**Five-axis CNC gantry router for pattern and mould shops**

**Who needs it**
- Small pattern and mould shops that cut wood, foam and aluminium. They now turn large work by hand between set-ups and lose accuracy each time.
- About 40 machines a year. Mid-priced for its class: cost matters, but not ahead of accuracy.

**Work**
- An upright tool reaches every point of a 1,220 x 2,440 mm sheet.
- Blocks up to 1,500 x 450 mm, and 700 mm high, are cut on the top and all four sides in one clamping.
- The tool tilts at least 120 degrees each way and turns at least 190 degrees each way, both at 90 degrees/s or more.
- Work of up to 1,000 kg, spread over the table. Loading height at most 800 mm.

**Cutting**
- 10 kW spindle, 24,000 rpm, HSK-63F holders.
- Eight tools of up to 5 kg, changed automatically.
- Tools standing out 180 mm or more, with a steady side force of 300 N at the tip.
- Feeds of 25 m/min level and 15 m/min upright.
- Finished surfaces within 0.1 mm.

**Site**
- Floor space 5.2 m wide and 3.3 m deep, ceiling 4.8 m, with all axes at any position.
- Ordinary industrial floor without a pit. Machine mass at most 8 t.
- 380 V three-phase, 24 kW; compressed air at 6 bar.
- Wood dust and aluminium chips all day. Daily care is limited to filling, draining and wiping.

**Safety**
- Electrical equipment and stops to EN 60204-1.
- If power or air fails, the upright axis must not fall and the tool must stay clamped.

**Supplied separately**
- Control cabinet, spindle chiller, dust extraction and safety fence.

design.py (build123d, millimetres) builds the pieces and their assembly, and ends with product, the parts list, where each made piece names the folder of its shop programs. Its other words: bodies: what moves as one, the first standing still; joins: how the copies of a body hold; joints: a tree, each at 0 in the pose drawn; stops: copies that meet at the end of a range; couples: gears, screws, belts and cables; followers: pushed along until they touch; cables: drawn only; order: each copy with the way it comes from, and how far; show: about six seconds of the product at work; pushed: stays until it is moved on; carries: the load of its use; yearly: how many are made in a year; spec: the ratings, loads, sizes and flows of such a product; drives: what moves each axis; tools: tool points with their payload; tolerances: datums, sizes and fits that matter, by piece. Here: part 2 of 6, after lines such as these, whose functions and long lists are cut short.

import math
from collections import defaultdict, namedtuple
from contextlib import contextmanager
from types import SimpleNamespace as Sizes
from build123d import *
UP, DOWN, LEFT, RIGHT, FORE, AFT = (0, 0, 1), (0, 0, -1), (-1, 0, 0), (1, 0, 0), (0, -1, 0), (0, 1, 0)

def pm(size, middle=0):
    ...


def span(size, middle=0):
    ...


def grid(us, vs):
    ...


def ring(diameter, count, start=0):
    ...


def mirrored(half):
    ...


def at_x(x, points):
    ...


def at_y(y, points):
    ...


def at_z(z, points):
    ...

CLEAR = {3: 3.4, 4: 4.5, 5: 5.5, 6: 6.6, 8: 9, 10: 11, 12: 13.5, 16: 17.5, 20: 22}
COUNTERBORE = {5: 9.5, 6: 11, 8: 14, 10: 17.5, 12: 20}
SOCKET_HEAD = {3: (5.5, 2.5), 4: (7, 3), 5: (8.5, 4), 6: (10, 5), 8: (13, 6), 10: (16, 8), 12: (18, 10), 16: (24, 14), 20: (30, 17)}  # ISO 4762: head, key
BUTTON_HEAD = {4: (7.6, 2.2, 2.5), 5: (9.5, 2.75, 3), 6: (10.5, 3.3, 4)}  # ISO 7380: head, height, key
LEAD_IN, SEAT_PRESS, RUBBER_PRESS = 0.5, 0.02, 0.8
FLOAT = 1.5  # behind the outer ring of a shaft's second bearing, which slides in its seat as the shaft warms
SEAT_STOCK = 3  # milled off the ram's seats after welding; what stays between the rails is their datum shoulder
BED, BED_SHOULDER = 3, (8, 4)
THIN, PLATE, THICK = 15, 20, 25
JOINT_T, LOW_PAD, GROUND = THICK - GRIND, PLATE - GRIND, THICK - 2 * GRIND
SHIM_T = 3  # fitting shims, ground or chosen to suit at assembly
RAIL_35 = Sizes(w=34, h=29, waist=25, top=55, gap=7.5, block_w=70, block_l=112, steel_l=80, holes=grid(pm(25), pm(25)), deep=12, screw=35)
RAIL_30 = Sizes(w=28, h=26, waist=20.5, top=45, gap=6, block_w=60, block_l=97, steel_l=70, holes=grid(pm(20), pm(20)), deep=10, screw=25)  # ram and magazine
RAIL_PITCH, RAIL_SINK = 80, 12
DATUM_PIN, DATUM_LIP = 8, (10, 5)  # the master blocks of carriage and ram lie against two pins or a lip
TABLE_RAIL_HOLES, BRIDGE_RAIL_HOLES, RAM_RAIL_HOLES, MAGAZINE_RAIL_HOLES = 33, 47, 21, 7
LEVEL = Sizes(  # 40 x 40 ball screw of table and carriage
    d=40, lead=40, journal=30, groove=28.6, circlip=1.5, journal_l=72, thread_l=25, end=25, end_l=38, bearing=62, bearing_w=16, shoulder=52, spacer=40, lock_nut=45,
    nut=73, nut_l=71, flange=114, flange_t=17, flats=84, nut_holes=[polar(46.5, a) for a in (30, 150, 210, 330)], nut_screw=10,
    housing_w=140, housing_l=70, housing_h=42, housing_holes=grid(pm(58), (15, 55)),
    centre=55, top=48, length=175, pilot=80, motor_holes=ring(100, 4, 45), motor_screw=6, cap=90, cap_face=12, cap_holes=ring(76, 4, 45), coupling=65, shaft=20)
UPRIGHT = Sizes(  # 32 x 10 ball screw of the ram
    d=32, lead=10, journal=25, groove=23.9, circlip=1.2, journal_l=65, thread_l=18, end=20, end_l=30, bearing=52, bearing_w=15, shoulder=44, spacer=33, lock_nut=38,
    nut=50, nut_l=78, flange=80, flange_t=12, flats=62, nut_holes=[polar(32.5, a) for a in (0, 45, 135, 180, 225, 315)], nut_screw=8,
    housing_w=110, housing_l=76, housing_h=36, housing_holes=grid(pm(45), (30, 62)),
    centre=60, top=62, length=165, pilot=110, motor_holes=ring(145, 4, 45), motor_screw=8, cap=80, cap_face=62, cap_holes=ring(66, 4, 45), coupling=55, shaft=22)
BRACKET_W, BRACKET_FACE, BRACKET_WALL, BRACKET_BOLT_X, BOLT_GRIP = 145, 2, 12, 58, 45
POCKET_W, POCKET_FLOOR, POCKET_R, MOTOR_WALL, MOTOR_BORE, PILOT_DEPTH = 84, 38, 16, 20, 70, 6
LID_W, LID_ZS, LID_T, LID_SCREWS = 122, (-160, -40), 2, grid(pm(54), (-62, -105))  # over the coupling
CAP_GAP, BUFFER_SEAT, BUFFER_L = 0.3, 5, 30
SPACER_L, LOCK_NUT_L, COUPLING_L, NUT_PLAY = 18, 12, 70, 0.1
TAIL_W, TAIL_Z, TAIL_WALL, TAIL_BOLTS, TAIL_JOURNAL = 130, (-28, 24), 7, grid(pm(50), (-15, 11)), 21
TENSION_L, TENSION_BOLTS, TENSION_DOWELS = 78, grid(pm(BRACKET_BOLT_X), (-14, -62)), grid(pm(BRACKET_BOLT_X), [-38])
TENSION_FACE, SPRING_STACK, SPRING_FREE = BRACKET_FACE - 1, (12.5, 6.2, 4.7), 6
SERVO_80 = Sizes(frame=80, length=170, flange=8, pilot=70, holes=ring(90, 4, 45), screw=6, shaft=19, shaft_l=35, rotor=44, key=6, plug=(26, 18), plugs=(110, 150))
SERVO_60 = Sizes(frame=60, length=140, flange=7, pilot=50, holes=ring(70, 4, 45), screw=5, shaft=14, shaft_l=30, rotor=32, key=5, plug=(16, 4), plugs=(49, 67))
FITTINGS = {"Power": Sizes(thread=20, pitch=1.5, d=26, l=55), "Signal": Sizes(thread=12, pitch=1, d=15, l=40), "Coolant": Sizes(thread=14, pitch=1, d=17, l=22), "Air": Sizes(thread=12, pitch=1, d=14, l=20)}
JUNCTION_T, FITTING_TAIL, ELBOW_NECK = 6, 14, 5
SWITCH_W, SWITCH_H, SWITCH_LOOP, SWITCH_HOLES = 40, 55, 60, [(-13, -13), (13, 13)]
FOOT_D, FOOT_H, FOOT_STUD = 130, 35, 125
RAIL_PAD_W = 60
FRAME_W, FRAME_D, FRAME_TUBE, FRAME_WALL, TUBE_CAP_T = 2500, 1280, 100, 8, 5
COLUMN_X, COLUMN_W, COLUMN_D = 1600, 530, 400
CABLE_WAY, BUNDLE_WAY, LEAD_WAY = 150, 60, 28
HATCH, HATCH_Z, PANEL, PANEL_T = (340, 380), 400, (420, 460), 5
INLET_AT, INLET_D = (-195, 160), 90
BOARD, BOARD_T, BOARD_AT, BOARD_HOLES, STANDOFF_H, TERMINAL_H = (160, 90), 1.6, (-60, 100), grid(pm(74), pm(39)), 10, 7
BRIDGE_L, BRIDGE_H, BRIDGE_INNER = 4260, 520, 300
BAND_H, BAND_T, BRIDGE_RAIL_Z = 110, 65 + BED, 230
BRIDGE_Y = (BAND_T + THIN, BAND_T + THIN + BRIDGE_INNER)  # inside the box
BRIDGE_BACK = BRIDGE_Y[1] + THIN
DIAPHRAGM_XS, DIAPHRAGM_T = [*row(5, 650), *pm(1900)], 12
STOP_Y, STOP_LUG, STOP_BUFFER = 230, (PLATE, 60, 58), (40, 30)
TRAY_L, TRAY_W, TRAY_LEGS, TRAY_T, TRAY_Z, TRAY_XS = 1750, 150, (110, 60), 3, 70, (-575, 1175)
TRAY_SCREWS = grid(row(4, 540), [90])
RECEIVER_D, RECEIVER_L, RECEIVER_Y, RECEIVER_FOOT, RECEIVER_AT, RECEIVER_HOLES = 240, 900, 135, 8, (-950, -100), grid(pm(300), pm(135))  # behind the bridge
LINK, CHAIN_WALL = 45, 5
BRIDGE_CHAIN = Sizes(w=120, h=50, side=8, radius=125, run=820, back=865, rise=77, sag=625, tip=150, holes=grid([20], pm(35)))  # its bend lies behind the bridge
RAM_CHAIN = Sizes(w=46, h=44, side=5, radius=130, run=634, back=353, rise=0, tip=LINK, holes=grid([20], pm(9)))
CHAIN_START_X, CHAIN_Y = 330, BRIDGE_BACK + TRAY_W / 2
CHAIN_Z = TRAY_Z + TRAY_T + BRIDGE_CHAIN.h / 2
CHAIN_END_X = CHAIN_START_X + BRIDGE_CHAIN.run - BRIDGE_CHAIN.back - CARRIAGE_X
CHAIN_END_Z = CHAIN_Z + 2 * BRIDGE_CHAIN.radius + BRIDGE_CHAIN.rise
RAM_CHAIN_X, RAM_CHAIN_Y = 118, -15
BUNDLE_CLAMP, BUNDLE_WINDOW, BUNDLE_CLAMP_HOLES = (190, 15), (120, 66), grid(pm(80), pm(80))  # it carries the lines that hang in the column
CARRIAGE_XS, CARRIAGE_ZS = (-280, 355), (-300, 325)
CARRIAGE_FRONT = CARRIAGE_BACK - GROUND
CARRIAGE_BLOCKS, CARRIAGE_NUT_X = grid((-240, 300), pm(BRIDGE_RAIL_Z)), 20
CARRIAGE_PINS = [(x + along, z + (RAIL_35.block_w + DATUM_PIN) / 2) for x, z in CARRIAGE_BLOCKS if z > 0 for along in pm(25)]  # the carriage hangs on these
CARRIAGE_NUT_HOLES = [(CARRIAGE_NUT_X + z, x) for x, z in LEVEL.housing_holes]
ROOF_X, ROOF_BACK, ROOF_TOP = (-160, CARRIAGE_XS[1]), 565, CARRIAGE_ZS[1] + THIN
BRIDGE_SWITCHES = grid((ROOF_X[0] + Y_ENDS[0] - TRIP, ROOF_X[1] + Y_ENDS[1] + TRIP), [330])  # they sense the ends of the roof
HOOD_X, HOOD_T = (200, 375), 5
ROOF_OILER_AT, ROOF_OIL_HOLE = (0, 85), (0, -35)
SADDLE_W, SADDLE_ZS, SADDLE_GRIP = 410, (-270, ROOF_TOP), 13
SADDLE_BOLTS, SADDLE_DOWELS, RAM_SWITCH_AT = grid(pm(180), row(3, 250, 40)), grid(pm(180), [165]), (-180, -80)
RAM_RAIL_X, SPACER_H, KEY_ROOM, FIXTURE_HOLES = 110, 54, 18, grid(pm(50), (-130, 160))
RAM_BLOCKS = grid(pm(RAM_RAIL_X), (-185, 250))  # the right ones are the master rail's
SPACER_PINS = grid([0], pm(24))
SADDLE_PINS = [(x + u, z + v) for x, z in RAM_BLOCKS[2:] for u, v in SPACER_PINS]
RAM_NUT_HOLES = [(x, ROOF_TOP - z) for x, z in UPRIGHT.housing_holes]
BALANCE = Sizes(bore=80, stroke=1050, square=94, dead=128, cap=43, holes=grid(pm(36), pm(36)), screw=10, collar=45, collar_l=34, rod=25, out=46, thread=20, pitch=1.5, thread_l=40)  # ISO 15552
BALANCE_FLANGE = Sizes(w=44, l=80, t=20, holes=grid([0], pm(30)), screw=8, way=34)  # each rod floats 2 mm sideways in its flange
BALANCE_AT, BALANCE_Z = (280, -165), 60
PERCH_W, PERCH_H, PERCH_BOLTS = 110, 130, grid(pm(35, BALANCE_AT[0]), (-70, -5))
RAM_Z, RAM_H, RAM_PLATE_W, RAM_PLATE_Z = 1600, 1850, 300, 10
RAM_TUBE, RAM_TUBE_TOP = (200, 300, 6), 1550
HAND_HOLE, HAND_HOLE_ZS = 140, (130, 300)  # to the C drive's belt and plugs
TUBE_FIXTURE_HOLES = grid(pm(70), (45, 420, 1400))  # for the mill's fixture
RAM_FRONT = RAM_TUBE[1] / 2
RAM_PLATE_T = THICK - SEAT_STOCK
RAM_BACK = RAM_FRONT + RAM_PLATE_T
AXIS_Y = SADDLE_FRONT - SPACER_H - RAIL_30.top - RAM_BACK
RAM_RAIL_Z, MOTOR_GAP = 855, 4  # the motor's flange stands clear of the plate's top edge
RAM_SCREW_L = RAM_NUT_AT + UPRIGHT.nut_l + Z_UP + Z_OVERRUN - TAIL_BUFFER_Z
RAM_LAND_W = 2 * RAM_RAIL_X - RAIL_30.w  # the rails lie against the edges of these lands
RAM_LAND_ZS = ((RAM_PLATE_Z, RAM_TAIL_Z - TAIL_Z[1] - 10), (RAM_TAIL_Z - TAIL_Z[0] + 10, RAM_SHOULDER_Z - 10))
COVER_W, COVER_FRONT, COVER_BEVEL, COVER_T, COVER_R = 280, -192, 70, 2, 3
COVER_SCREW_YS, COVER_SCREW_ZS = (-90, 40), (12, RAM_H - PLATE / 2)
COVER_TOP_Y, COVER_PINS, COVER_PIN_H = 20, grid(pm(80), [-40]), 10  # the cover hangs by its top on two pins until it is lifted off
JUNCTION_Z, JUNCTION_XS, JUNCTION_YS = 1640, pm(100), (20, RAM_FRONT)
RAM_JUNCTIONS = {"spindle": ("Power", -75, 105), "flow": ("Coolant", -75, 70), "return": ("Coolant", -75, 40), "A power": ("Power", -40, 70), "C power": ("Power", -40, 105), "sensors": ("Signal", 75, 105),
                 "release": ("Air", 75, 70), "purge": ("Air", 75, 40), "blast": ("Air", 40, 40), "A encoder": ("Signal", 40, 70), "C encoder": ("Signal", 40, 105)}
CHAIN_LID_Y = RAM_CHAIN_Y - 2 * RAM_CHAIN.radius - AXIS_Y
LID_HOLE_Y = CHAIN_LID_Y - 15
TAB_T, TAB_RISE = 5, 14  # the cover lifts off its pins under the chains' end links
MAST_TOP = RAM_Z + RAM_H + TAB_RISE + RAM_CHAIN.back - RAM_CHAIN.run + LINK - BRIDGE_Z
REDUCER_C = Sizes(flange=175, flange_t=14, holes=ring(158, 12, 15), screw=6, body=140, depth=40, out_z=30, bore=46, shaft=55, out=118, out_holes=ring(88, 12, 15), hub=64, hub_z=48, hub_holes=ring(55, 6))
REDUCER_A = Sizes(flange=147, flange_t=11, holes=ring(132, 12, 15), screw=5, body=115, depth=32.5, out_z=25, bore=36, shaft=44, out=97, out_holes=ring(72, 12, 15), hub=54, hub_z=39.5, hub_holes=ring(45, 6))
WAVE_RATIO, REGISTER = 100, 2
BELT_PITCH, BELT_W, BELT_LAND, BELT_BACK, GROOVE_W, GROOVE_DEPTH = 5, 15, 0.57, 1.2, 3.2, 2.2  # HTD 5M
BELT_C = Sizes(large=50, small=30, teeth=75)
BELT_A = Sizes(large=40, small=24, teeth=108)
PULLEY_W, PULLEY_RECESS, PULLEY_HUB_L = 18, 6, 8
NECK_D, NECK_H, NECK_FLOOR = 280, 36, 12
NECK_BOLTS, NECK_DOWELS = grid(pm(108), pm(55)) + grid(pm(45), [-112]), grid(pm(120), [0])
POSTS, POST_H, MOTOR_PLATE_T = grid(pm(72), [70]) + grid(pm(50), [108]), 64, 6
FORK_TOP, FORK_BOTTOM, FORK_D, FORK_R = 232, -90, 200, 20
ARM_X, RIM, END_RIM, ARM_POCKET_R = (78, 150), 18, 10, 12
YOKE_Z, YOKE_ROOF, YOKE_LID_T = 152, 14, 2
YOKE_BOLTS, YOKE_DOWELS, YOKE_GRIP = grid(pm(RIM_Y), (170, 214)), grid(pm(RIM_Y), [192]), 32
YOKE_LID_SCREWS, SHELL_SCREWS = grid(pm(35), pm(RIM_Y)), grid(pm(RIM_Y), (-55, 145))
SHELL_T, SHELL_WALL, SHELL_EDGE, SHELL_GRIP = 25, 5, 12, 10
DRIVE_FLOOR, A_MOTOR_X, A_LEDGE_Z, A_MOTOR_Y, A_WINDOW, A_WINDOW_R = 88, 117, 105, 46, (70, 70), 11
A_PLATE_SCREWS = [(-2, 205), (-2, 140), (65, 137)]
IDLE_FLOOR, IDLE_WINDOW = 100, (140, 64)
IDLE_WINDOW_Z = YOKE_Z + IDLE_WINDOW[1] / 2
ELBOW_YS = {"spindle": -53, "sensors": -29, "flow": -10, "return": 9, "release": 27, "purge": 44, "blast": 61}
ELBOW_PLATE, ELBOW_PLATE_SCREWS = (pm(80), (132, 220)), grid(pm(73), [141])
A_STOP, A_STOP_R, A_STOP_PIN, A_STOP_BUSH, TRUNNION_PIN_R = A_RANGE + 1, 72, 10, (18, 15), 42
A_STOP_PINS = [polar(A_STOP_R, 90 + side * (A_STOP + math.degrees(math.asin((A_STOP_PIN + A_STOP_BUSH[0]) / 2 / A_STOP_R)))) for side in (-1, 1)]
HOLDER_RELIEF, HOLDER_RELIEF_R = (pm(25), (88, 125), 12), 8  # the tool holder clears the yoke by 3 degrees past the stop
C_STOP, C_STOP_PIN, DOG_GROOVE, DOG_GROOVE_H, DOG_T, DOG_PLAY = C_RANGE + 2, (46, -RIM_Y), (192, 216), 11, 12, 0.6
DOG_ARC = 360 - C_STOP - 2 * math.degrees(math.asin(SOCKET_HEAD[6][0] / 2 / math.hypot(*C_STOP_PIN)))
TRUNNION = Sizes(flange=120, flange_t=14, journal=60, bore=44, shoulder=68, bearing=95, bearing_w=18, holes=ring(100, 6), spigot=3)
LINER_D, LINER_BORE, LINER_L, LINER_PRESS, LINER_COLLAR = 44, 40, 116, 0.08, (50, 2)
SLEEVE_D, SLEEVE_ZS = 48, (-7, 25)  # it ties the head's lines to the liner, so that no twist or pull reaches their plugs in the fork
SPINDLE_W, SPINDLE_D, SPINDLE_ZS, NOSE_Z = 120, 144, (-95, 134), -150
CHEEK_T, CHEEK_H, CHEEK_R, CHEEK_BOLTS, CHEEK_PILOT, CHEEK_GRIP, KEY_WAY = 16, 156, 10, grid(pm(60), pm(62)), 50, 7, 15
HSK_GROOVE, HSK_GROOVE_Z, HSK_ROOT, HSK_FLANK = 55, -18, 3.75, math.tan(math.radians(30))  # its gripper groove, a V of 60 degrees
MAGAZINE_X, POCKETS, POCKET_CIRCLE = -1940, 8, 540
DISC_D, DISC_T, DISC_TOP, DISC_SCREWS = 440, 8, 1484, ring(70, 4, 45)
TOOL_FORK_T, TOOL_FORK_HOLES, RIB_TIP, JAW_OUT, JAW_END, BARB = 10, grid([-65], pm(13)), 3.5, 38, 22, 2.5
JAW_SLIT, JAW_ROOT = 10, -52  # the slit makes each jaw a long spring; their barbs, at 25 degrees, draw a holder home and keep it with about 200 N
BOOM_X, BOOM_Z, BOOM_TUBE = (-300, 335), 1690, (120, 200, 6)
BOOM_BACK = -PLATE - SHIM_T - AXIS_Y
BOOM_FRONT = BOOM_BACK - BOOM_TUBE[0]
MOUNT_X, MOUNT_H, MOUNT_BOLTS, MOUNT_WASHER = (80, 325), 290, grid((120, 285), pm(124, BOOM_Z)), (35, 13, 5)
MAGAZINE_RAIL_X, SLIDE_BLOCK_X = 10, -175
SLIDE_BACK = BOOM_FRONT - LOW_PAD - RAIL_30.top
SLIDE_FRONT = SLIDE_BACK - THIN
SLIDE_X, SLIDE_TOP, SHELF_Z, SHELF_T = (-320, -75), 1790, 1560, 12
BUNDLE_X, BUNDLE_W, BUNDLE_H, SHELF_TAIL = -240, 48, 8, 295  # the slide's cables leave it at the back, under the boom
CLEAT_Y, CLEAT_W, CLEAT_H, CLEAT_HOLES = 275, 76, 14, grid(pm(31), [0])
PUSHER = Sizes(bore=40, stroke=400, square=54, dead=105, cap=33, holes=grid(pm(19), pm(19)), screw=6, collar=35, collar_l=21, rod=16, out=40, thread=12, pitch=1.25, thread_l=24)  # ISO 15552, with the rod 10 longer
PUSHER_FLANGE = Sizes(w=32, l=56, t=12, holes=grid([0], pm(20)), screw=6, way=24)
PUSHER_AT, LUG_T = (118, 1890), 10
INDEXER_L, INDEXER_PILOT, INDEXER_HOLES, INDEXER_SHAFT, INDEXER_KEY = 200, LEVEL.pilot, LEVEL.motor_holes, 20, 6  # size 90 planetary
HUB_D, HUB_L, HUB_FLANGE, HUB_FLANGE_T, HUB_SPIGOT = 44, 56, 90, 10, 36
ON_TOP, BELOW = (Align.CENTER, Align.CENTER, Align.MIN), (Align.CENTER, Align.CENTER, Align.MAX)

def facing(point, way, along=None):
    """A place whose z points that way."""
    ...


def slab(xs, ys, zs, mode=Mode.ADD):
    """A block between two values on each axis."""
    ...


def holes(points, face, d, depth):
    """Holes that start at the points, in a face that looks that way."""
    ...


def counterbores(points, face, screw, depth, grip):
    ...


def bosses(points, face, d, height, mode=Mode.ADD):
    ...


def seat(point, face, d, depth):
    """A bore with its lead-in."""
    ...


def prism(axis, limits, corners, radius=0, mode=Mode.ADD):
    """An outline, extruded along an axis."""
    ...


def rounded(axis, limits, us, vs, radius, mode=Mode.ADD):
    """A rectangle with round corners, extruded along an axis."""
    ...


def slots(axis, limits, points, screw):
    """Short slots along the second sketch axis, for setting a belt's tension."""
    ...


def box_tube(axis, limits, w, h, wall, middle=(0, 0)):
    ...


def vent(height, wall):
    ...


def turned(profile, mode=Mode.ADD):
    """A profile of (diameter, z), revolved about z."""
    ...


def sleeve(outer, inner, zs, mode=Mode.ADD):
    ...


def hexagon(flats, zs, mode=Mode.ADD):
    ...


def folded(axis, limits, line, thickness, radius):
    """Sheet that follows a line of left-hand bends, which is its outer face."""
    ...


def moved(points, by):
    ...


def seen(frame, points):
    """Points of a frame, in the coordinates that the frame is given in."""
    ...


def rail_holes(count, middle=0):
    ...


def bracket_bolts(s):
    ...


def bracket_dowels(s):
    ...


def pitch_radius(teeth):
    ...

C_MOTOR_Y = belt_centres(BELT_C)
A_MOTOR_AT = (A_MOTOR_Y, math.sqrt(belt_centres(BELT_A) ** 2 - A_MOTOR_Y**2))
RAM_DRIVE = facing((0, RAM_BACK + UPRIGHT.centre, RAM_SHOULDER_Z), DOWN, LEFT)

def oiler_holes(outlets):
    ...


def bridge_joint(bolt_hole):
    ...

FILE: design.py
def make_bridge_back():
    with BuildPart() as plate:
        slab(span(BRIDGE_L), (-THIN, 0), span(BRIDGE_H))
        holes([(-COLUMN_X, 0, CHAIN_Z)], AFT, CABLE_WAY, THIN)
        holes(at_y(0, moved(BUNDLE_CLAMP_HOLES, (-COLUMN_X, CHAIN_Z))), AFT, 6, THIN)
        holes(at_y(0, moved(RECEIVER_HOLES, RECEIVER_AT)), AFT, 8, THIN)
        for x in TRAY_XS:
            holes(at_y(0, moved(TRAY_SCREWS, (x, TRAY_Z))), AFT, 6, THIN)
    return plate.part


def make_bridge_floor():
    with BuildPart() as plate:
        slab(span(BRIDGE_L), BRIDGE_Y, (0, THIN))
        holes([(-COLUMN_X, COLUMN_D / 2, THIN)], UP, CABLE_WAY, THIN)
    return plate.part


def make_bridge_top():
    with BuildPart() as plate:
        slab(span(BRIDGE_L), BRIDGE_Y, (-THIN, 0))
        for switch in BRIDGE_SWITCHES:
            holes(at_z(0, moved(SWITCH_HOLES, switch)), UP, 5, THIN)
        holes(at_z(0, moved(BRIDGE_SWITCHES, (0, -SWITCH_LOOP))), UP, LEAD_WAY, THIN)
    return plate.part


def make_bridge_end():
    with BuildPart() as plate:
        slab(span(DIAPHRAGM_T), span(BRIDGE_INNER), span(BRIDGE_H - 2 * THIN))
    return plate.part


def make_diaphragm():
    with BuildPart() as plate:
        add(make_bridge_end())
        rounded("x", span(DIAPHRAGM_T), span(BRIDGE_INNER / 2), span(BRIDGE_INNER), 60, Mode.SUBTRACT)
    return plate.part


def make_rail_band():
    with BuildPart() as band:
        slab(span(BRIDGE_L), (BED, BAND_T), span(BAND_H))
        holes(at_y(BED, grid(rail_holes(BRIDGE_RAIL_HOLES), [BRIDGE_RAIL_Z - (BRIDGE_H - BAND_H) / 2])), FORE, 8, 19)
    return band.part


def make_bridge_foot():
    with BuildPart() as foot:
        bridge_joint(20)
    return foot.part


def make_stop_lug():
    with BuildPart() as lug:
        slab(span(STOP_LUG[0]), span(STOP_LUG[1]), (0, STOP_LUG[2]))
        holes([(STOP_LUG[0] / 2, 0, STOP_LUG[2] - 24)], RIGHT, 8, STOP_LUG[0])
    return lug.part


TRAY_LINE = [(0, TRAY_LEGS[0]), (0, 0), (TRAY_W, 0), (TRAY_W, TRAY_LEGS[1])]
TRAY_CHAIN_HOLES = moved(BRIDGE_CHAIN.holes, (CHAIN_START_X - TRAY_XS[1], TRAY_W / 2))


def make_chain_tray():
    with BuildPart() as tray:
        folded("x", span(TRAY_L), TRAY_LINE, TRAY_T, TRAY_T)
        holes(at_y(TRAY_T, TRAY_SCREWS), AFT, 7.5, TRAY_T)
        holes(at_z(TRAY_T, TRAY_CHAIN_HOLES), UP, CLEAR[5], TRAY_T)
    return tray.part


# ================================================================ screw drives
def thrust_seat(s, face=BRACKET_FACE, play=0):
    """The bore for a pair of angular contact bearings, with their shoulder and the cap's threads."""
    seat((0, 0, face), UP, s.bearing, face + 2 * s.bearing_w + play)
    holes([(0, 0, 0)], UP, s.shoulder, 2 * s.bearing_w + BRACKET_WALL)
    holes(at_z(face, s.cap_holes), UP, 6, 13)


def foot_holes(s, top, bolts, bolt, dowels):
    counterbores(at_y(top, bolts), AFT, bolt, top + s.centre, BOLT_GRIP)
    if dowels:
        holes(at_y(-s.centre, dowels), FORE, 10, 12)


def pocket_zs(s):
    return MOTOR_WALL - s.length, -2 * s.bearing_w - BRACKET_WALL


def screw_way(s):
    return s.d + 4


def make_drive_bracket(s=LEVEL):
    with BuildPart() as bracket:
        slab(span(BRACKET_W), (-s.centre, s.top), (-s.length, BRACKET_FACE))
        rounded("y", (-POCKET_FLOOR, s.top), span(POCKET_W), pocket_zs(s), POCKET_R, Mode.SUBTRACT)
        thrust_seat(s)
        seat((0, 0, -s.length), DOWN, s.pilot, PILOT_DEPTH)
        holes([(0, 0, -s.length)], DOWN, MOTOR_BORE, MOTOR_WALL + POCKET_R)
        holes([(0, 0, 0)], UP, s.shoulder, 2 * s.bearing_w + BRACKET_WALL + POCKET_R)
        holes(at_z(-s.length, s.motor_holes), DOWN, s.motor_screw, 2 * s.motor_screw)
        foot_holes(s, s.top, bracket_bolts(s), 12, bracket_dowels(s))
        holes(at_y(s.top, LID_SCREWS), AFT, 5, 10)
    return bracket.part


def make_ram_drive_bracket():
    return make_drive_bracket(UPRIGHT)


def make_coupling_cover():
    with BuildPart() as cover:
        rounded("y", (0, LID_T), span(LID_W), LID_ZS, 4)
        holes(at_y(LID_T, LID_SCREWS), AFT, CLEAR[5], LID_T)
    return cover.part


def make_tension_housing():
    s = LEVEL
    with BuildPart() as housing:
        slab(span(BRACKET_W), (-s.centre, s.top), (-TENSION_L, TENSION_FACE))
        thrust_seat(s, TENSION_FACE, FLOAT)
        holes([(0, 0, -TENSION_L)], DOWN, MOTOR_BORE, TENSION_L + pocket_zs(s)[1])
        foot_holes(s, s.top, TENSION_BOLTS, 12, TENSION_DOWELS)
    return housing.part


def make_tail_housing(s=LEVEL):
    """The bearing slides in from one side; on the other, the buffer stands on a solid wall."""
    top = s.bearing / 2 + TAIL_WALL
    with BuildPart() as housing:
        slab(span(TAIL_W), (-s.centre, top), TAIL_Z)
        seat((0, 0, TAIL_Z[1]), UP, s.bearing, TAIL_Z[1] + FLOAT)
        seat((0, 0, TAIL_Z[0]), DOWN, s.bearing, BUFFER_SEAT)
        holes([(0, 0, 0)], UP, screw_way(s), -TAIL_Z[0])
        foot_holes(s, top, TAIL_BOLTS, 10, [])
    return housing.part


def make_ram_tail_housing():
    return make_tail_housing(UPRIGHT)


def make_nut_housing(s=LEVEL):
    with BuildPart() as housing:
        slab(span(s.housing_w), (-s.nut / 2 - 8.5, s.housing_h), (0, s.housing_l))
        seat((0, 0, 0), DOWN, s.nut + NUT_PLAY, s.housing_l)
        holes(at_z(0, s.nut_holes), DOWN, s.nut_screw, 2 * s.nut_screw)
        holes(at_y(s.housing_h, s.housing_holes), AFT, 10, 20)
    return housing.part


def make_ram_nut_housing():
    return make_nut_housing(UPRIGHT)


def make_nut_shim(s=LEVEL):
    with BuildPart() as shim:
        slab(span(s.housing_w), (0, SHIM_T), (0, s.housing_l))
        holes(at_y(SHIM_T, s.housing_holes), AFT, CLEAR[10], SHIM_T)
    return shim.part


def make_ram_nut_shim():
    return make_nut_shim(UPRIGHT)


def make_bearing_cap(s=LEVEL):
    spigot, under, floor = s.bearing - 0.06, BRACKET_FACE + CAP_GAP, s.cap_face - BUFFER_SEAT
    with BuildPart() as cap:
        turned([(s.shoulder, 0), (spigot - 2 * LEAD_IN, 0), (spigot, LEAD_IN), (spigot, under), (s.cap, under), (s.cap, s.cap_face - LEAD_IN), (s.cap - 2 * LEAD_IN, s.cap_face),
                (s.bearing, s.cap_face), (s.bearing, floor), (s.shoulder, floor)])
        holes(at_z(s.cap_face, s.cap_holes), UP, CLEAR[6], s.cap_face - under)
    return cap.part


def make_ram_bearing_cap():
    return make_bearing_cap(UPRIGHT)


def make_bearing_spacer(s=LEVEL):
    with BuildPart() as spacer:
        sleeve(s.spacer, s.journal + 0.1, (0, SPACER_L))
    return spacer.part


def make_ram_bearing_spacer():
    return make_bearing_spacer(UPRIGHT)


# ================================================================ carriage
def make_carriage_plate():
    with BuildPart() as plate:
        slab(CARRIAGE_XS, (-GROUND, 0), CARRIAGE_ZS)
        for block in CARRIAGE_BLOCKS:
            holes(at_y(0, moved(RAIL_35.holes, block)), AFT, CLEAR[8], GROUND)
        holes(at_y(0, CARRIAGE_NUT_HOLES), AFT, CLEAR[10], GROUND)
        holes(at_y(0, SADDLE_BOLTS + SADDLE_DOWELS), AFT, 12, GROUND)
        holes(at_y(0, PERCH_BOLTS), AFT, 10, GROUND)
        holes(at_y(0, CARRIAGE_PINS), AFT, DATUM_PIN, GROUND)
        holes(at_y(0, RAM_NUT_HOLES), AFT, KEY_ROOM, GROUND)  # a key reaches the ram nut's screws through these
    return plate.part


def make_carriage_roof():
    left, right, rear = ROOF_X[0], ROOF_X[1], BRIDGE_BACK - 20
    with BuildPart() as roof:
        prism("z", (-THIN, 0), [(left, CARRIAGE_FRONT + 4), (right, CARRIAGE_FRONT + 4), (right, rear), (HOOD_X[1], rear + 10), (HOOD_X[1], ROOF_BACK), (left + 180, ROOF_BACK), (left, rear)])
        holes(at_z(0, moved(oiler_holes(10), ROOF_OILER_AT)), UP, 5, THIN)
        holes(at_z(0, [ROOF_OIL_HOLE]), UP, LEAD_WAY, THIN)
    return roof.part


def make_striker():
    with BuildPart() as lug:
        slab(span(STOP_LUG[0]), span(STOP_LUG[1]), (-STOP_LUG[2], 0))
    return lug.part


HOOD_H = CHAIN_END_Z + BRIDGE_CHAIN.h / 2 + HOOD_T - ROOF_TOP
HOOD_LINE = [(TRAY_W / 2, 0), (TRAY_W / 2, HOOD_H), (-TRAY_W / 2, HOOD_H), (-TRAY_W / 2, 0)]
HOOD_HOLES = moved(BRIDGE_CHAIN.holes, (CHAIN_END_X, 0))


def make_chain_hood():
    with BuildPart() as hood:
        folded("x", HOOD_X, HOOD_LINE, HOOD_T, HOOD_T)
        holes(at_z(HOOD_H, HOOD_HOLES), UP, CLEAR[5], HOOD_T)
    return hood.part


def make_chain_mast():
    height = MAST_TOP - ROOF_TOP
    with BuildPart() as mast:
        slab(span(RAM_CHAIN.w), (0, THIN), (0, height))
        holes([(x, THIN, height - LINK + z) for z, x in RAM_CHAIN.holes], AFT, CLEAR[5], THIN)
    return mast.part


def make_saddle():
    with BuildPart() as saddle:
        slab(span(SADDLE_W), (-GROUND, 0), SADDLE_ZS)
        for block in RAM_BLOCKS:
            counterbores(at_y(0, moved(RAIL_30.holes, block)), AFT, 8, GROUND, SADDLE_GRIP)
        counterbores(at_y(0, RAM_NUT_HOLES), AFT, 10, GROUND, SADDLE_GRIP)
        holes(at_y(0, CARRIAGE_NUT_HOLES), AFT, KEY_ROOM, GROUND)  # a key reaches the carriage nut's screws through these
        holes(at_y(0, SADDLE_PINS), AFT, DATUM_PIN, GROUND)  # drilled and reamed through saddle and datum spacers together, once their lips are in line
        holes(at_y(0, SADDLE_BOLTS), AFT, CLEAR[12], GROUND)
        holes(at_y(0, SADDLE_DOWELS), AFT, 12, GROUND)
        holes(at_y(0, moved(SWITCH_HOLES, RAM_SWITCH_AT)), AFT, 5, GROUND)
        holes(at_y(0, FIXTURE_HOLES), AFT, CLEAR[6], GROUND)  # for the mill's fixture
    return saddle.part


def make_block_spacer():
    with BuildPart() as spacer:
        slab(span(RAIL_30.block_w), (-SPACER_H, 0), span(RAIL_30.steel_l))
        holes(at_y(0, RAIL_30.holes), AFT, CLEAR[8], SPACER_H)
    return spacer.part


def make_datum_spacer():
    side = RAIL_30.block_w / 2
    with BuildPart() as spacer:
        add(make_block_spacer())
        slab((side, side + DATUM_LIP[0]), (-SPACER_H - DATUM_LIP[1], 0), span(RAIL_30.steel_l))
        holes(at_y(0, SPACER_PINS), AFT, DATUM_PIN, 12)
    return spacer.part


def make_perch_back():
    with BuildPart() as plate:
        slab(span(PERCH_W, BALANCE_AT[0]), (-PLATE, 0), (BALANCE_Z - PLATE - PERCH_H, BALANCE_Z - PLATE))
        holes(at_y(0, PERCH_BOLTS), AFT, CLEAR[10], PLATE)
    return plate.part


def make_perch_shelf():
    with BuildPart() as plate:
        slab(span(PERCH_W), (-PERCH_W / 2, CARRIAGE_FRONT - BALANCE_AT[1]), (-PLATE, 0))
        holes([(0, 0, 0)], UP, BALANCE.collar + 1, PLATE)
        holes(at_z(0, BALANCE.holes), UP, CLEAR[10], PLATE)
    return plate.part


# ================================================================ ram
def make_ram_plate():
    with BuildPart() as plate:
        slab(span(RAM_PLATE_W), (RAM_FRONT, RAM_BACK), (RAM_PLATE_Z, RAM_H))
        for zs in RAM_LAND_ZS:
            slab(span(RAM_LAND_W), (RAM_BACK, RAM_BACK + SEAT_STOCK), zs)
        holes(at_y(RAM_BACK, grid(pm(RAM_RAIL_X), rail_holes(RAM_RAIL_HOLES, RAM_RAIL_Z))), AFT, 8, 14)
        for frame, points, d in ((RAM_DRIVE, bracket_bolts(UPRIGHT), 12), (RAM_DRIVE, bracket_dowels(UPRIGHT), 10), (RAM_DRIVE * Pos(0, 0, RAM_SCREW_L), TAIL_BOLTS, 10)):
            holes(seen(frame, at_y(-UPRIGHT.centre, points)), AFT, d, RAM_PLATE_T)
        holes(at_y(RAM_FRONT, TUBE_FIXTURE_HOLES), FORE, CLEAR[6], THICK)
    return plate.part


def make_ram_tube():
    with BuildPart() as tube:
        box_tube("z", (JOINT_T, RAM_TUBE_TOP), *RAM_TUBE)
        holes(at_y(-RAM_FRONT, grid([0], HAND_HOLE_ZS)), FORE, HAND_HOLE, RAM_TUBE[2])
        holes(at_y(-RAM_FRONT, TUBE_FIXTURE_HOLES), FORE, CLEAR[6], RAM_TUBE[1])
    return tube.part


def ram_former(zs, screw_z):
    """A level plate that fills the cover and takes its screws."""
    side, front = COVER_W / 2 - COVER_T, COVER_FRONT + 5
    prism("z", zs, mirrored([(side - COVER_BEVEL, front), (side, front + COVER_BEVEL), (side, RAM_FRONT)]))
    for x, face in ((-side, LEFT), (side, RIGHT)):
        holes(at_x(x, grid(COVER_SCREW_YS, [screw_z])), face, 6, 12)


def make_ram_flange():
    with BuildPart() as flange:
        ram_former((0, JOINT_T), COVER_SCREW_ZS[0])
        rounded("z", (0, JOINT_T), pm(90), (-75, 132), 55, Mode.SUBTRACT)  # the C drive passes through
        holes(at_z(0, NECK_BOLTS + NECK_DOWELS), DOWN, 10, JOINT_T)
    return flange.part


def make_ram_lid():
    with BuildPart() as lid:
        ram_former((-PLATE, 0), COVER_SCREW_ZS[1] - RAM_H)
        for x in pm(RAM_CHAIN_X + RAM_CHAIN.side):
            slab(span(RAM_CHAIN.w, x), span(RAM_CHAIN.h - 2 * CHAIN_WALL, CHAIN_LID_Y), (-PLATE, 0), Mode.SUBTRACT)
        holes([(0, LID_HOLE_Y, 0)], UP, BUNDLE_WAY, PLATE)
        holes(at_z(0, COVER_PINS), UP, DATUM_PIN, PLATE)
    return lid.part


def make_junction_shelf():
    with BuildPart() as shelf:
        slab(JUNCTION_XS, JUNCTION_YS, (0, JUNCTION_T))
        for kind, x, y in RAM_JUNCTIONS.values():
            holes([(x, y, 0)], DOWN, FITTINGS[kind].thread, JUNCTION_T)
    return shelf.part


def make_chain_tab():
    with BuildPart() as tab:
        slab(span(RAM_CHAIN.w - 8), (-TAB_T, 0), (0, TAB_RISE + LINK))
        holes([(x, 0, TAB_RISE + z) for z, x in RAM_CHAIN.holes], AFT, CLEAR[5], TAB_T)
    return tab.part


ROD_AT = (BALANCE_AT[0], BALANCE_AT[1] - AXIS_Y)


def flange_seat(s, place, thickness):
    """A wide hole for a cylinder's rod and the threads for its floating flange, in the face that is the place's xy plane."""
    face = tuple(Plane(place).z_dir)
    holes(seen(place, [(0, 0, 0)]), face, s.way, thickness)
    holes(seen(place, at_z(0, s.holes)), face, s.screw, thickness)


ROD_SEAT = facing((*ROD_AT, -PLATE), DOWN, RIGHT)


def make_rod_arm():
    root, (x, y), half = RAM_PLATE_W / 2, ROD_AT, BALANCE_FLANGE.l / 2
    with BuildPart() as arm:
        prism("z", (-PLATE, 0), [(root, RAM_FRONT), (root + 60, RAM_FRONT), (x + 30, y - half), (x + 30, y + half), (x - 25, y + half), (root, RAM_BACK + 20)])
        flange_seat(BALANCE_FLANGE, ROD_SEAT, PLATE)
    return arm.part


def make_rod_arm_rib():
    with BuildPart() as rib:
        prism("y", span(PLATE), [(0, 0), (55, 0), (55, -8), (20, -30), (14, -100), (0, -100)])
    return rib.part


def make_trip_dog():
    with BuildPart() as dog:
        slab((-50, 0), (RAM_FRONT + 4, RAM_BACK + 36), span(PLATE))
    return dog.part


COVER_LINE = mirrored([(COVER_W / 2 - COVER_BEVEL, COVER_FRONT), (COVER_W / 2, COVER_FRONT + COVER_BEVEL), (COVER_W / 2, RAM_FRONT - 1)])
COVER_LINE = COVER_LINE[3:] + COVER_LINE[:3]


def make_ram_cover():
    with BuildPart() as cover:
        folded("z", (0, RAM_H), COVER_LINE, COVER_T, COVER_R)
        holes(at_x(COVER_W / 2, grid(COVER_SCREW_YS, COVER_SCREW_ZS)), RIGHT, 7.5, COVER_W)
    return cover.part


def make_cover_top():
    with BuildPart() as top:
        prism("z", (0, COVER_T), [(x, min(y, COVER_TOP_Y)) for x, y in COVER_LINE], COVER_R + COVER_T)
        holes(at_z(0, COVER_PINS), DOWN, CLEAR[DATUM_PIN], COVER_T)
    return top.part


# ================================================================ head
NECK_RECESS = REDUCER_C.flange + 3
NECK_GRIP = 25


def turned_neck():
    floor = NECK_FLOOR - NECK_H
    with BuildPart() as neck:
        turned([(REDUCER_C.body, -NECK_H), (NECK_D - 4, -NECK_H), (NECK_D, 2 - NECK_H), (NECK_D, 0), (NECK_RECESS, 0), (NECK_RECESS, floor),
                (REDUCER_C.body + 2 * LEAD_IN, floor), (REDUCER_C.body, floor - LEAD_IN)])
    return neck.part


def make_neck():
    with BuildPart() as neck:
        add(turned_neck())
        holes(at_z(NECK_FLOOR - NECK_H, REDUCER_C.holes), UP, REDUCER_C.screw, NECK_FLOOR)
        counterbores(at_z(-NECK_H, NECK_BOLTS), DOWN, 10, NECK_H, NECK_GRIP)
        holes(at_z(0, NECK_DOWELS), UP, 10, 12)
        holes(at_z(0, POSTS), UP, 6, 17)
        sleeve(*DOG_GROOVE[::-1], (-NECK_H, DOG_GROOVE_H - NECK_H), Mode.SUBTRACT)
        holes([(*C_STOP_PIN, DOG_GROOVE_H - NECK_H)], DOWN, 6, 12)
    return neck.part


def make_stop_dog():
    with BuildPart() as dog:
        with BuildSketch(Plane.XZ.rotated((0, 0, -DOG_ARC / 2))) as section:
            with Locations((sum(DOG_GROOVE) / 4, DOG_T / 2)):
                Rectangle((DOG_GROOVE[1] - DOG_GROOVE[0]) / 2 - DOG_PLAY, DOG_T)
        revolve(section.sketch, Axis.Z, DOG_ARC)
    return dog.part


def make_motor_post():
    with BuildPart() as post:
        sleeve(14, CLEAR[6], (0, POST_H))
    return post.part


def make_c_motor_plate():
    with BuildPart() as plate:
        prism("z", (0, MOTOR_PLATE_T), mirrored([(50, 40), (83, 56), (83, 82), (59, 121), (40, 128)]))
        holes([(0, C_MOTOR_Y, 0)], DOWN, SERVO_80.pilot + 0.3, MOTOR_PLATE_T)
        holes(at_z(0, moved(SERVO_80.holes, (0, C_MOTOR_Y))), DOWN, SERVO_80.screw, MOTOR_PLATE_T)
        slots("z", (0, MOTOR_PLATE_T), POSTS, 6)
    return plate.part


def make_a_motor_plate():
    with BuildPart() as plate:
        prism("x", (0, MOTOR_PLATE_T), [(-12, 125), (79, 125), (79, 213), (75, 218), (-12, 218)])
        holes(at_x(0, [A_MOTOR_AT]), LEFT, SERVO_60.pilot + 0.3, MOTOR_PLATE_T)
        holes(at_x(0, moved(SERVO_60.holes, A_MOTOR_AT)), LEFT, SERVO_60.screw, MOTOR_PLATE_T)
        slots("x", (0, MOTOR_PLATE_T), A_PLATE_SCREWS, 6)
    return plate.part


def tip_diameter(teeth):
    return 2 * (pitch_radius(teeth) - BELT_LAND)


def belt_grooves(teeth, zs):
    with BuildSketch(Plane.XY.offset(zs[0])) as grooves:
        with PolarLocations(tip_diameter(teeth) / 2, teeth):
            SlotOverall(2 * GROOVE_DEPTH, GROOVE_W)
    extrude(grooves.sketch, amount=zs[1] - zs[0], mode=Mode.SUBTRACT)

def make_c_pulley(belt=BELT_C, reducer=REDUCER_C):
    """It sits on the reducer's input hub, whose end lies on z = 0."""
    zs = (PULLEY_RECESS - PULLEY_W, PULLEY_RECESS)
    with BuildPart() as pulley:
        sleeve(tip_diameter(belt.large), reducer.bore, zs)
        seat((0, 0, PULLEY_RECESS), UP, reducer.hub, PULLEY_RECESS)
        belt_grooves(belt.large, zs)
        holes(at_z(0, reducer.hub_holes), UP, CLEAR[4], -zs[0])
    return pulley.part


def make_a_pulley():
    return make_c_pulley(BELT_A, REDUCER_A)


def make_cable_liner():
    """It is pressed into the yoke from below, up to its collar."""
    outer, (collar, collar_t), top = LINER_D + LINER_PRESS, LINER_COLLAR, YOKE_ROOF - REGISTER
    with BuildPart() as liner:
        turned([(LINER_BORE, 0), (collar - 0.4, 0), (collar - 0.4, collar_t), (outer, collar_t), (outer, top), (LINER_D - 1, top + 2), (LINER_D - 1, LINER_L), (LINER_BORE, LINER_L)])
    return liner.part


YOKE_CEILING = FORK_TOP - YOKE_ROOF
YOKE_SCREW_GRIP = 6


def holder_relief(zs):
    for side in (-1, 1):
        rounded("z", zs, HOLDER_RELIEF[0], sorted(side * y for y in HOLDER_RELIEF[1]), HOLDER_RELIEF_R, Mode.SUBTRACT)


def make_yoke():
    with BuildPart() as yoke:
        slab(pm(ARM_X[0]), span(FORK_D), (YOKE_Z, FORK_TOP))
        slab(pm(ARM_X[0]), span(FORK_D - 2 * RIM), (YOKE_Z, YOKE_CEILING), Mode.SUBTRACT)
        seat((0, 0, FORK_TOP), UP, REDUCER_C.out, REGISTER)
        holes([(0, 0, YOKE_CEILING)], DOWN, *LINER_COLLAR)
        seat((0, 0, YOKE_CEILING + LINER_COLLAR[1]), DOWN, LINER_D, YOKE_ROOF)
        holes([(*C_STOP_PIN, FORK_TOP)], UP, 6, 12)
        holder_relief((YOKE_Z, YOKE_Z + HOLDER_RELIEF[2]))
        counterbores(at_z(YOKE_CEILING, REDUCER_C.out_holes), DOWN, REDUCER_C.screw, YOKE_ROOF - REGISTER, YOKE_SCREW_GRIP)
        for x, face in ((-ARM_X[0], LEFT), (ARM_X[0], RIGHT)):
            holes(at_x(x, YOKE_BOLTS), face, 8, 20)
            holes(at_x(x, YOKE_DOWELS), face, 6, 10)
        holes(at_z(YOKE_Z, YOKE_LID_SCREWS), DOWN, 4, 10)
    return yoke.part


def make_yoke_lid():
    with BuildPart() as lid:
        rounded("z", (-YOKE_LID_T, 0), pm(ARM_X[0] - 0.5), span(FORK_D - 4), 3)
        holes(at_z(0, YOKE_LID_SCREWS), UP, CLEAR[4], YOKE_LID_T)
        holder_relief((-YOKE_LID_T, 0))
    return lid.part


FORK_ZS = (FORK_BOTTOM, FORK_TOP)
ARM_ROOM = (span(FORK_D - 2 * RIM), (FORK_BOTTOM + END_RIM, FORK_TOP - END_RIM))


def fork_arm(floor):
    """What both arms share; each is drawn as if it stood on the right."""
    rounded("x", ARM_X, span(FORK_D), FORK_ZS, FORK_R)
    rounded("x", (floor, ARM_X[1]), *ARM_ROOM, ARM_POCKET_R, Mode.SUBTRACT)
    counterbores(at_x(ARM_X[1], YOKE_BOLTS), RIGHT, 8, ARM_X[1] - ARM_X[0], YOKE_GRIP)
    holes(at_x(ARM_X[1], YOKE_DOWELS), RIGHT, 6, ARM_X[1] - ARM_X[0])  # drilled and reamed through arm and yoke together, once the arm is aligned
    holes(at_x(ARM_X[1], YOKE_DOWELS), RIGHT, COUNTERBORE[8], ARM_X[1] - ARM_X[0] - YOKE_GRIP)
    holes(at_x(ARM_X[1], SHELL_SCREWS), RIGHT, 5, 12)


def make_drive_arm():
    with BuildPart() as arm:
        fork_arm(A_MOTOR_X)
        rounded("x", (DRIVE_FLOOR, A_MOTOR_X), ARM_ROOM[0], (ARM_ROOM[1][0], A_LEDGE_Z), ARM_POCKET_R, Mode.SUBTRACT)
        rounded("x", (ARM_X[0], A_MOTOR_X), span(A_WINDOW[0], A_MOTOR_AT[0]), span(A_WINDOW[1], A_MOTOR_AT[1]), A_WINDOW_R, Mode.SUBTRACT)
        seat((DRIVE_FLOOR, 0, 0), RIGHT, REDUCER_A.body, DRIVE_FLOOR - ARM_X[0])
        holes(at_x(DRIVE_FLOOR, REDUCER_A.holes), RIGHT, REDUCER_A.screw, DRIVE_FLOOR - ARM_X[0])
        holes(at_x(DRIVE_FLOOR, CHEEK_BOLTS), RIGHT, KEY_WAY, DRIVE_FLOOR - ARM_X[0])  # the spindle's screws pass through; then they are plugged
        holes(at_x(A_MOTOR_X, A_PLATE_SCREWS), RIGHT, 6, 13)
    return arm.part


IDLE_BORE = TRUNNION.bearing - 10


def make_idle_arm():
    with BuildPart() as arm:
        fork_arm(IDLE_FLOOR)
        rounded("x", (ARM_X[0], IDLE_FLOOR), span(IDLE_WINDOW[0]), span(IDLE_WINDOW[1], IDLE_WINDOW_Z), ARM_POCKET_R, Mode.SUBTRACT)
        seat((ARM_X[0], 0, 0), LEFT, TRUNNION.bearing, TRUNNION.bearing_w + FLOAT)
        holes([(ARM_X[0], 0, 0)], LEFT, IDLE_BORE, IDLE_FLOOR - ARM_X[0])
        holes(at_x(IDLE_FLOOR, ELBOW_PLATE_SCREWS), RIGHT, 5, 13)
        holes(at_x(IDLE_FLOOR, A_STOP_PINS), RIGHT, A_STOP_PIN, IDLE_FLOOR - ARM_X[0])
    return arm.part


def make_elbow_plate():
    with BuildPart() as plate:
        rounded("x", (-JUNCTION_T, 0), *ELBOW_PLATE, ARM_POCKET_R)
        holes(at_x(0, ELBOW_PLATE_SCREWS), RIGHT, CLEAR[5], JUNCTION_T)
        for line, y in ELBOW_YS.items():
            holes([(0, y, IDLE_WINDOW_Z)], RIGHT, FITTINGS[RAM_JUNCTIONS[line][0]].thread, JUNCTION_T)
    return plate.part


def make_arm_cover():
    with BuildPart() as cover:
        rounded("x", (0, SHELL_T), span(FORK_D), FORK_ZS, FORK_R)
        fillet(cover.edges().group_by(Axis.X)[-1], SHELL_EDGE)
        rounded("x", (0, SHELL_T - SHELL_WALL), *ARM_ROOM, ARM_POCKET_R, Mode.SUBTRACT)
        counterbores(at_x(SHELL_T, SHELL_SCREWS), RIGHT, 5, SHELL_T, SHELL_GRIP)
    return cover.part


def make_cheek():
    with BuildPart() as cheek:
        rounded("x", (0, CHEEK_T), span(SPINDLE_D), span(CHEEK_H), CHEEK_R)
        seat((CHEEK_T, 0, 0), RIGHT, REDUCER_A.out, REGISTER)
        seat((0, 0, 0), LEFT, CHEEK_PILOT, CHEEK_T)
        counterbores(at_x(0, REDUCER_A.out_holes), LEFT, REDUCER_A.screw, CHEEK_T - REGISTER, CHEEK_GRIP)
        counterbores(at_x(CHEEK_T, CHEEK_BOLTS), RIGHT, 8, CHEEK_T, CHEEK_GRIP)
    return cheek.part


TRUNNION_SEAT = ARM_X[0] - SPINDLE_W / 2
TRUNNION_PIN_AT = (0, -TRUNNION_PIN_R, TRUNNION.flange_t / 2)


def make_trunnion():
    t, root, end = TRUNNION, TRUNNION_SEAT, TRUNNION_SEAT + TRUNNION.bearing_w
    journal = t.journal + SEAT_PRESS
    with BuildPart() as trunnion:
        turned([(t.bore, -t.spigot), (t.journal - 2 * LEAD_IN, -t.spigot), (t.journal, LEAD_IN - t.spigot), (t.journal, 0), (t.flange, 0), (t.flange, t.flange_t), (t.shoulder, t.flange_t),
                (t.shoulder, root), (journal, root), (journal, end - LEAD_IN), (journal - 2 * LEAD_IN, end), (t.bore + 4, end), (t.bore, end - 2)])
        counterbores(at_z(t.flange_t, t.holes), UP, 6, t.flange_t, CHEEK_GRIP)
        bosses([TRUNNION_PIN_AT], FORE, A_STOP_PIN, t.flange / 2, Mode.SUBTRACT)
    return trunnion.part


# ================================================================ tool magazine
def make_boom_mount(thickness=PLATE):
    with BuildPart() as plate:
        slab(MOUNT_X, (0, thickness), span(MOUNT_H))
        holes(at_y(0, moved(MOUNT_BOLTS, (0, -BOOM_Z))), FORE, CLEAR[16], thickness)
    return plate.part


def make_boom_shim():
    return make_boom_mount(SHIM_T)


def make_boom():
    with BuildPart() as boom:
        box_tube("x", BOOM_X, *BOOM_TUBE)
        vent(*BOOM_TUBE[1:])
    return boom.part


def make_boom_cap():
    with BuildPart() as cap:
        rounded("x", (-TUBE_CAP_T, 0), span(BOOM_TUBE[0] - 4), span(BOOM_TUBE[1] - 4), 10)
    return cap.part


def make_boom_pad():
    with BuildPart() as pad:
        slab(span(MAGAZINE_RAIL_HOLES * RAIL_PITCH + 20), (-LOW_PAD, 0), span(RAIL_PAD_W))
        holes(at_y(0, grid(rail_holes(MAGAZINE_RAIL_HOLES), [0])), AFT, 8, LOW_PAD)
    return pad.part


ANCHOR_SEAT = facing((LUG_T, PUSHER_AT[0], PUSHER_AT[1] - BOOM_Z), RIGHT, DOWN)


def make_rod_anchor():
    y, z, half = PUSHER_AT[0], PUSHER_AT[1] - BOOM_Z, BOOM_TUBE[1] / 2
    with BuildPart() as anchor:
        prism("x", (0, LUG_T), [(BOOM_FRONT, -half), (BOOM_BACK, -half), (BOOM_BACK, half), (y + 32, z + 25), (y - 32, z + 25), (y - 32, z - 25), (BOOM_FRONT, half)])
        flange_seat(PUSHER_FLANGE, ANCHOR_SEAT, LUG_T)
    return anchor.part


def make_slide_plate():
    with BuildPart() as plate:
        slab(SLIDE_X, (-THIN, 0), (SHELF_Z - BOOM_Z, SLIDE_TOP - BOOM_Z))
        holes(at_y(0, moved(RAIL_30.holes, (SLIDE_BLOCK_X, 0))), AFT, CLEAR[8], THIN)
        rounded("y", (-THIN, 0), span(BUNDLE_W + 16, BUNDLE_X), pm(30, SHELF_Z - BOOM_Z), 8, Mode.SUBTRACT)
    return plate.part


def make_slide_shelf():
    left, right = span(CLEAT_W + 4, BUNDLE_X)
    tail = [(right, SLIDE_BACK), (right, SHELF_TAIL), (left, SHELF_TAIL), (left, SLIDE_BACK)]
    with BuildPart() as shelf:
        prism("z", (-SHELF_T, 0), [(SLIDE_X[0], SLIDE_BACK), (SLIDE_X[0], SLIDE_FRONT - 25), (-55, -55), (55, -55), (55, 55), (SLIDE_X[1], SLIDE_BACK), *tail])
        holes([(0, 0, 0)], UP, INDEXER_PILOT + 0.6, SHELF_T)
        holes(at_z(0, INDEXER_HOLES), UP, 6, SHELF_T)
        holes(at_z(0, moved(CLEAT_HOLES, (BUNDLE_X, CLEAT_Y))), UP, 4, SHELF_T)
    return shelf.part


def make_pusher_lug():
    y, z = PUSHER_AT[0], PUSHER_AT[1] - SHELF_Z
    with BuildPart() as lug:
        prism("x", (0, LUG_T), [(SLIDE_FRONT, 0), (SLIDE_FRONT, z + 35), (y - 35, z + 35), (y - 35, z - 35), (45, 0)])
        holes([(0, y, z)], LEFT, PUSHER.collar + 1, LUG_T)
        holes(at_x(0, moved(PUSHER.holes, (y, z))), LEFT, CLEAR[PUSHER.screw], LUG_T)
    return lug.part


KEYWAY_TO = INDEXER_SHAFT / 2 + 2.8  # DIN 6885


def make_disc_hub():
    spigot = HUB_SPIGOT - 0.2
    with BuildPart() as hub:
        turned([(INDEXER_SHAFT, -DISC_T), (spigot - 2 * LEAD_IN, -DISC_T), (spigot, LEAD_IN - DISC_T), (spigot, 0), (HUB_FLANGE, 0), (HUB_FLANGE, HUB_FLANGE_T), (HUB_D, HUB_FLANGE_T),
                (HUB_D, HUB_L), (INDEXER_SHAFT + 2 * LEAD_IN, HUB_L), (INDEXER_SHAFT, HUB_L - LEAD_IN)])
        slab((0, KEYWAY_TO), span(INDEXER_KEY), (-DISC_T, HUB_L), Mode.SUBTRACT)
        holes(at_z(0, DISC_SCREWS), DOWN, 6, HUB_FLANGE_T)
    return hub.part


POCKET_PLACES = [Rot(0, 0, 360 * k / POCKETS) * Pos(POCKET_CIRCLE / 2, 0, 0) for k in range(POCKETS)]


def make_disc():
    with BuildPart() as disc:
        sleeve(DISC_D, HUB_SPIGOT, (-DISC_T, 0))
        holes(at_z(0, DISC_SCREWS), UP, CLEAR[6], DISC_T)
        holes(at_z(0, ring(250, POCKETS, 180 / POCKETS)), UP, 64, DISC_T)
        holes([point for place in POCKET_PLACES for point in seen(place, at_z(0, TOOL_FORK_HOLES))], UP, 5, DISC_T)
    return disc.part


MOUTH = HSK_GROOVE / 2 - BARB  # the jaws spring over the holder's groove
JAW_LEAD = [(math.sqrt((HSK_GROOVE / 2) ** 2 - MOUTH**2), MOUTH), (JAW_END, MOUTH + 5)]
RIB_BEVEL = (TOOL_FORK_T - RIB_TIP) / 2


def make_tool_fork():
    """Its jaws are bevelled from both sides to a rib that lies in the holder's groove."""
    half, reach = [*JAW_LEAD, (JAW_END, JAW_OUT), (-22, JAW_OUT), (-45, 24), (-78, 24)], RIB_BEVEL / HSK_FLANK
    with BuildPart() as fork:
        prism("z", (0, TOOL_FORK_T), [*half, *[(x, -y) for x, y in reversed(half)]])
        rib = [(reach, 0), (0, RIB_BEVEL), (0, TOOL_FORK_T - RIB_BEVEL), (reach, TOOL_FORK_T)]
        turned([(0, 0), *[(HSK_GROOVE + 2 * out, z) for out, z in rib], (0, TOOL_FORK_T)], Mode.SUBTRACT)
        for side in (-1, 1):
            barb, end = (Vector(x, side * y) for x, y in JAW_LEAD)
            along = (end - barb).normalized()
            with BuildSketch(Plane(barb - along * 5, x_dir=Vector(UP).cross(along) * side, z_dir=along * side)) as bevel:
                Polygon((-1, 0), *rib, (-1, TOOL_FORK_T), align=None)
            extrude(bevel.sketch, amount=JAW_END + 5, dir=along, mode=Mode.SUBTRACT)
        rounded("z", (0, TOOL_FORK_T), (JAW_ROOT, 0), span(JAW_SLIT), 4, Mode.SUBTRACT)
        holes(at_z(0, TOOL_FORK_HOLES), DOWN, CLEAR[5], TOOL_FORK_T)
    return fork.part


# ================================================================ bought: fasteners
def shank(d, length):
    return [(0, -length), (d - 0.15 * d, -length), (d, 0.075 * d - length)]


def make_cap_screw(d, length):
    head, key = SOCKET_HEAD[d]
    with BuildPart() as screw:
        turned([*shank(d, length), (d, 0), (head, 0), (head, 0.9 * d), (head - 0.2 * d, d), (0, d)])
        hexagon(key, (0.45 * d, d), Mode.SUBTRACT)
    return screw.part


def make_button_screw(d, length):
    head, height, key = BUTTON_HEAD[d]
    with BuildPart() as screw:
        turned([*shank(d, length), (d, 0), (head, 0), (head, 0.15 * height), (0.85 * head, 0.55 * height), (0.5 * head, height), (0, height)])
        hexagon(key, (0.3 * height, height), Mode.SUBTRACT)
    return screw.part


def make_countersunk_screw(d, length):
    head = 2.24 * d
    with BuildPart() as screw:
        turned([*shank(d, length), (d, (d - head) / 2), (head, 0), (0, 0)])
        hexagon(BUTTON_HEAD[d][2], (-0.4 * d, 0), Mode.SUBTRACT)
    return screw.part


def make_set_screw(d, length):
    with BuildPart() as screw:
        turned([*shank(d, length), (d, 0), (0, 0)])
        hexagon(d / 2, (-0.4 * length, 0), Mode.SUBTRACT)
    return screw.part


def make_dowel(d, length):
    with BuildPart() as pin:
        turned([(0, 0), (0.8 * d, 0), (d, 0.1 * d), (d, length - 0.1 * d), (0.8 * d, length), (0, length)])
    return pin.part


def make_nut(d, flats, height):
    with BuildPart() as nut:
        hexagon(flats, (0, height))
        holes([(0, 0, height)], UP, d, height)
    return nut.part


def make_ring(outer, inner, height):
    with BuildPart() as part:
        sleeve(outer, inner, (0, height))
    return part.part


def make_lock_nut(s):
    with BuildPart() as nut:
        sleeve(s.lock_nut, s.journal, (0, LOCK_NUT_L))
        with PolarLocations(s.lock_nut / 2, 4):
            Box(4, 5, LOCK_NUT_L, align=ON_TOP, mode=Mode.SUBTRACT)
    return nut.part


def make_circlip(s):
    with BuildPart() as clip:
        sleeve(s.journal + 5, s.groove, (0, s.circlip))
        slab((0, s.journal), span(4), (0, s.circlip), Mode.SUBTRACT)
    return clip.part


def make_standoff():
    with BuildPart() as standoff:
        hexagon(5.5, (0, STANDOFF_H))
        bosses([(0, 0, 0)], DOWN, 3, PANEL_T)
        holes([(0, 0, STANDOFF_H)], UP, 3, 7)
    return standoff.part


def make_slot_nut():
    with BuildPart() as nut:
        slab(span(16), span(22), (-7, 0))
        slab(span(9.6), span(22), (0, 5))
        holes([(0, 0, 5)], UP, 8, 12)
    return nut.part


def make_levelling_foot():
    with BuildPart() as foot:
        turned([(0, 0), (FOOT_D, 0), (FOOT_D, 18), (FOOT_D - 16, 27), (60, FOOT_H), (36, FOOT_H), (36, FOOT_H + 14), (24, FOOT_H + 14), (24, FOOT_STUD), (0, FOOT_STUD)])
    return foot.part


def make_inlet_grommet():
    with BuildPart() as grommet:
        turned([(0, -8), (INLET_D - 14, -8), (INLET_D - 10, 3), (INLET_D + 12, 3), (INLET_D + 12, 0), (INLET_D + RUBBER_PRESS, 0), (INLET_D + RUBBER_PRESS, -PLATE), (INLET_D - 10, -PLATE), (INLET_D - 10, -10), (0, -10)])
    return grommet.part


def make_grommet(d, wall):
    with BuildPart() as grommet:
        turned([(d - 4, -wall), (d + RUBBER_PRESS, -wall), (d + RUBBER_PRESS, 0), (d + 10, 0), (d + 10, 2), (d + 6, 3), (d - 2, 3), (d - 4, 2)])
    return grommet.part


def make_bundle_sleeve():
    with BuildPart() as wrap:
        sleeve(SLEEVE_D, LINER_BORE, SLEEVE_ZS)
        holes([(0, 0, SLEEVE_ZS[0])], DOWN, LINER_D - 1 - RUBBER_PRESS, -SLEEVE_ZS[0])
    return wrap.part


def make_bundle_clamp():
    side, thickness = BUNDLE_CLAMP
    with BuildPart() as clamp:
        rounded("y", (0, thickness), span(side), span(side), 12)
        rounded("y", (0, thickness), span(BUNDLE_WINDOW[0]), span(BUNDLE_WINDOW[1]), 10, Mode.SUBTRACT)
        holes(at_y(0, BUNDLE_CLAMP_HOLES), FORE, CLEAR[6], thickness)
    return clamp.part


def make_cable_cleat():
    with BuildPart() as cleat:
        rounded("z", (0, CLEAT_H), span(CLEAT_W), span(16), 4)
        slab(span(BUNDLE_W), span(16), (0, BUNDLE_H), Mode.SUBTRACT)
        holes(at_z(CLEAT_H, CLEAT_HOLES), UP, CLEAR[4], CLEAT_H)
    return cleat.part


def make_blanking_plug(d, length):
    with BuildPart() as plug:
        turned([(0, -length), (d - 1, -length), (d + RUBBER_PRESS, 1 - length), (d + RUBBER_PRESS, 0), (d + 3, 0), (d + 3, 1.5), (0, 1.5)])
    return plug.part


def make_stop_buffer():
    d, length = STOP_BUFFER
    with BuildPart() as buffer:
        turned([(0, -18), (8, -18), (8, 0), (d, 0), (d, length - 5), (d - 10, length), (0, length)])
    return buffer.part


# ================================================================ bought: chocking compound, as it is cast
def make_guide_bed(length, width, screws):
    """Under the foot of a rail or block, which stands on z = 0, and up both its sides."""
    with BuildPart() as bed:
        slab(span(length), span(width + 2 * BED_SHOULDER[0]), (-BED, BED_SHOULDER[1]))
        slab(span(length), span(width), (0, BED_SHOULDER[1]), Mode.SUBTRACT)
        holes(at_z(0, screws), UP, CLEAR[8], BED)
    return bed.part


def make_rail_bed(count):
    return make_guide_bed(count * RAIL_PITCH, RAIL_35.w, grid(rail_holes(count), [0]))
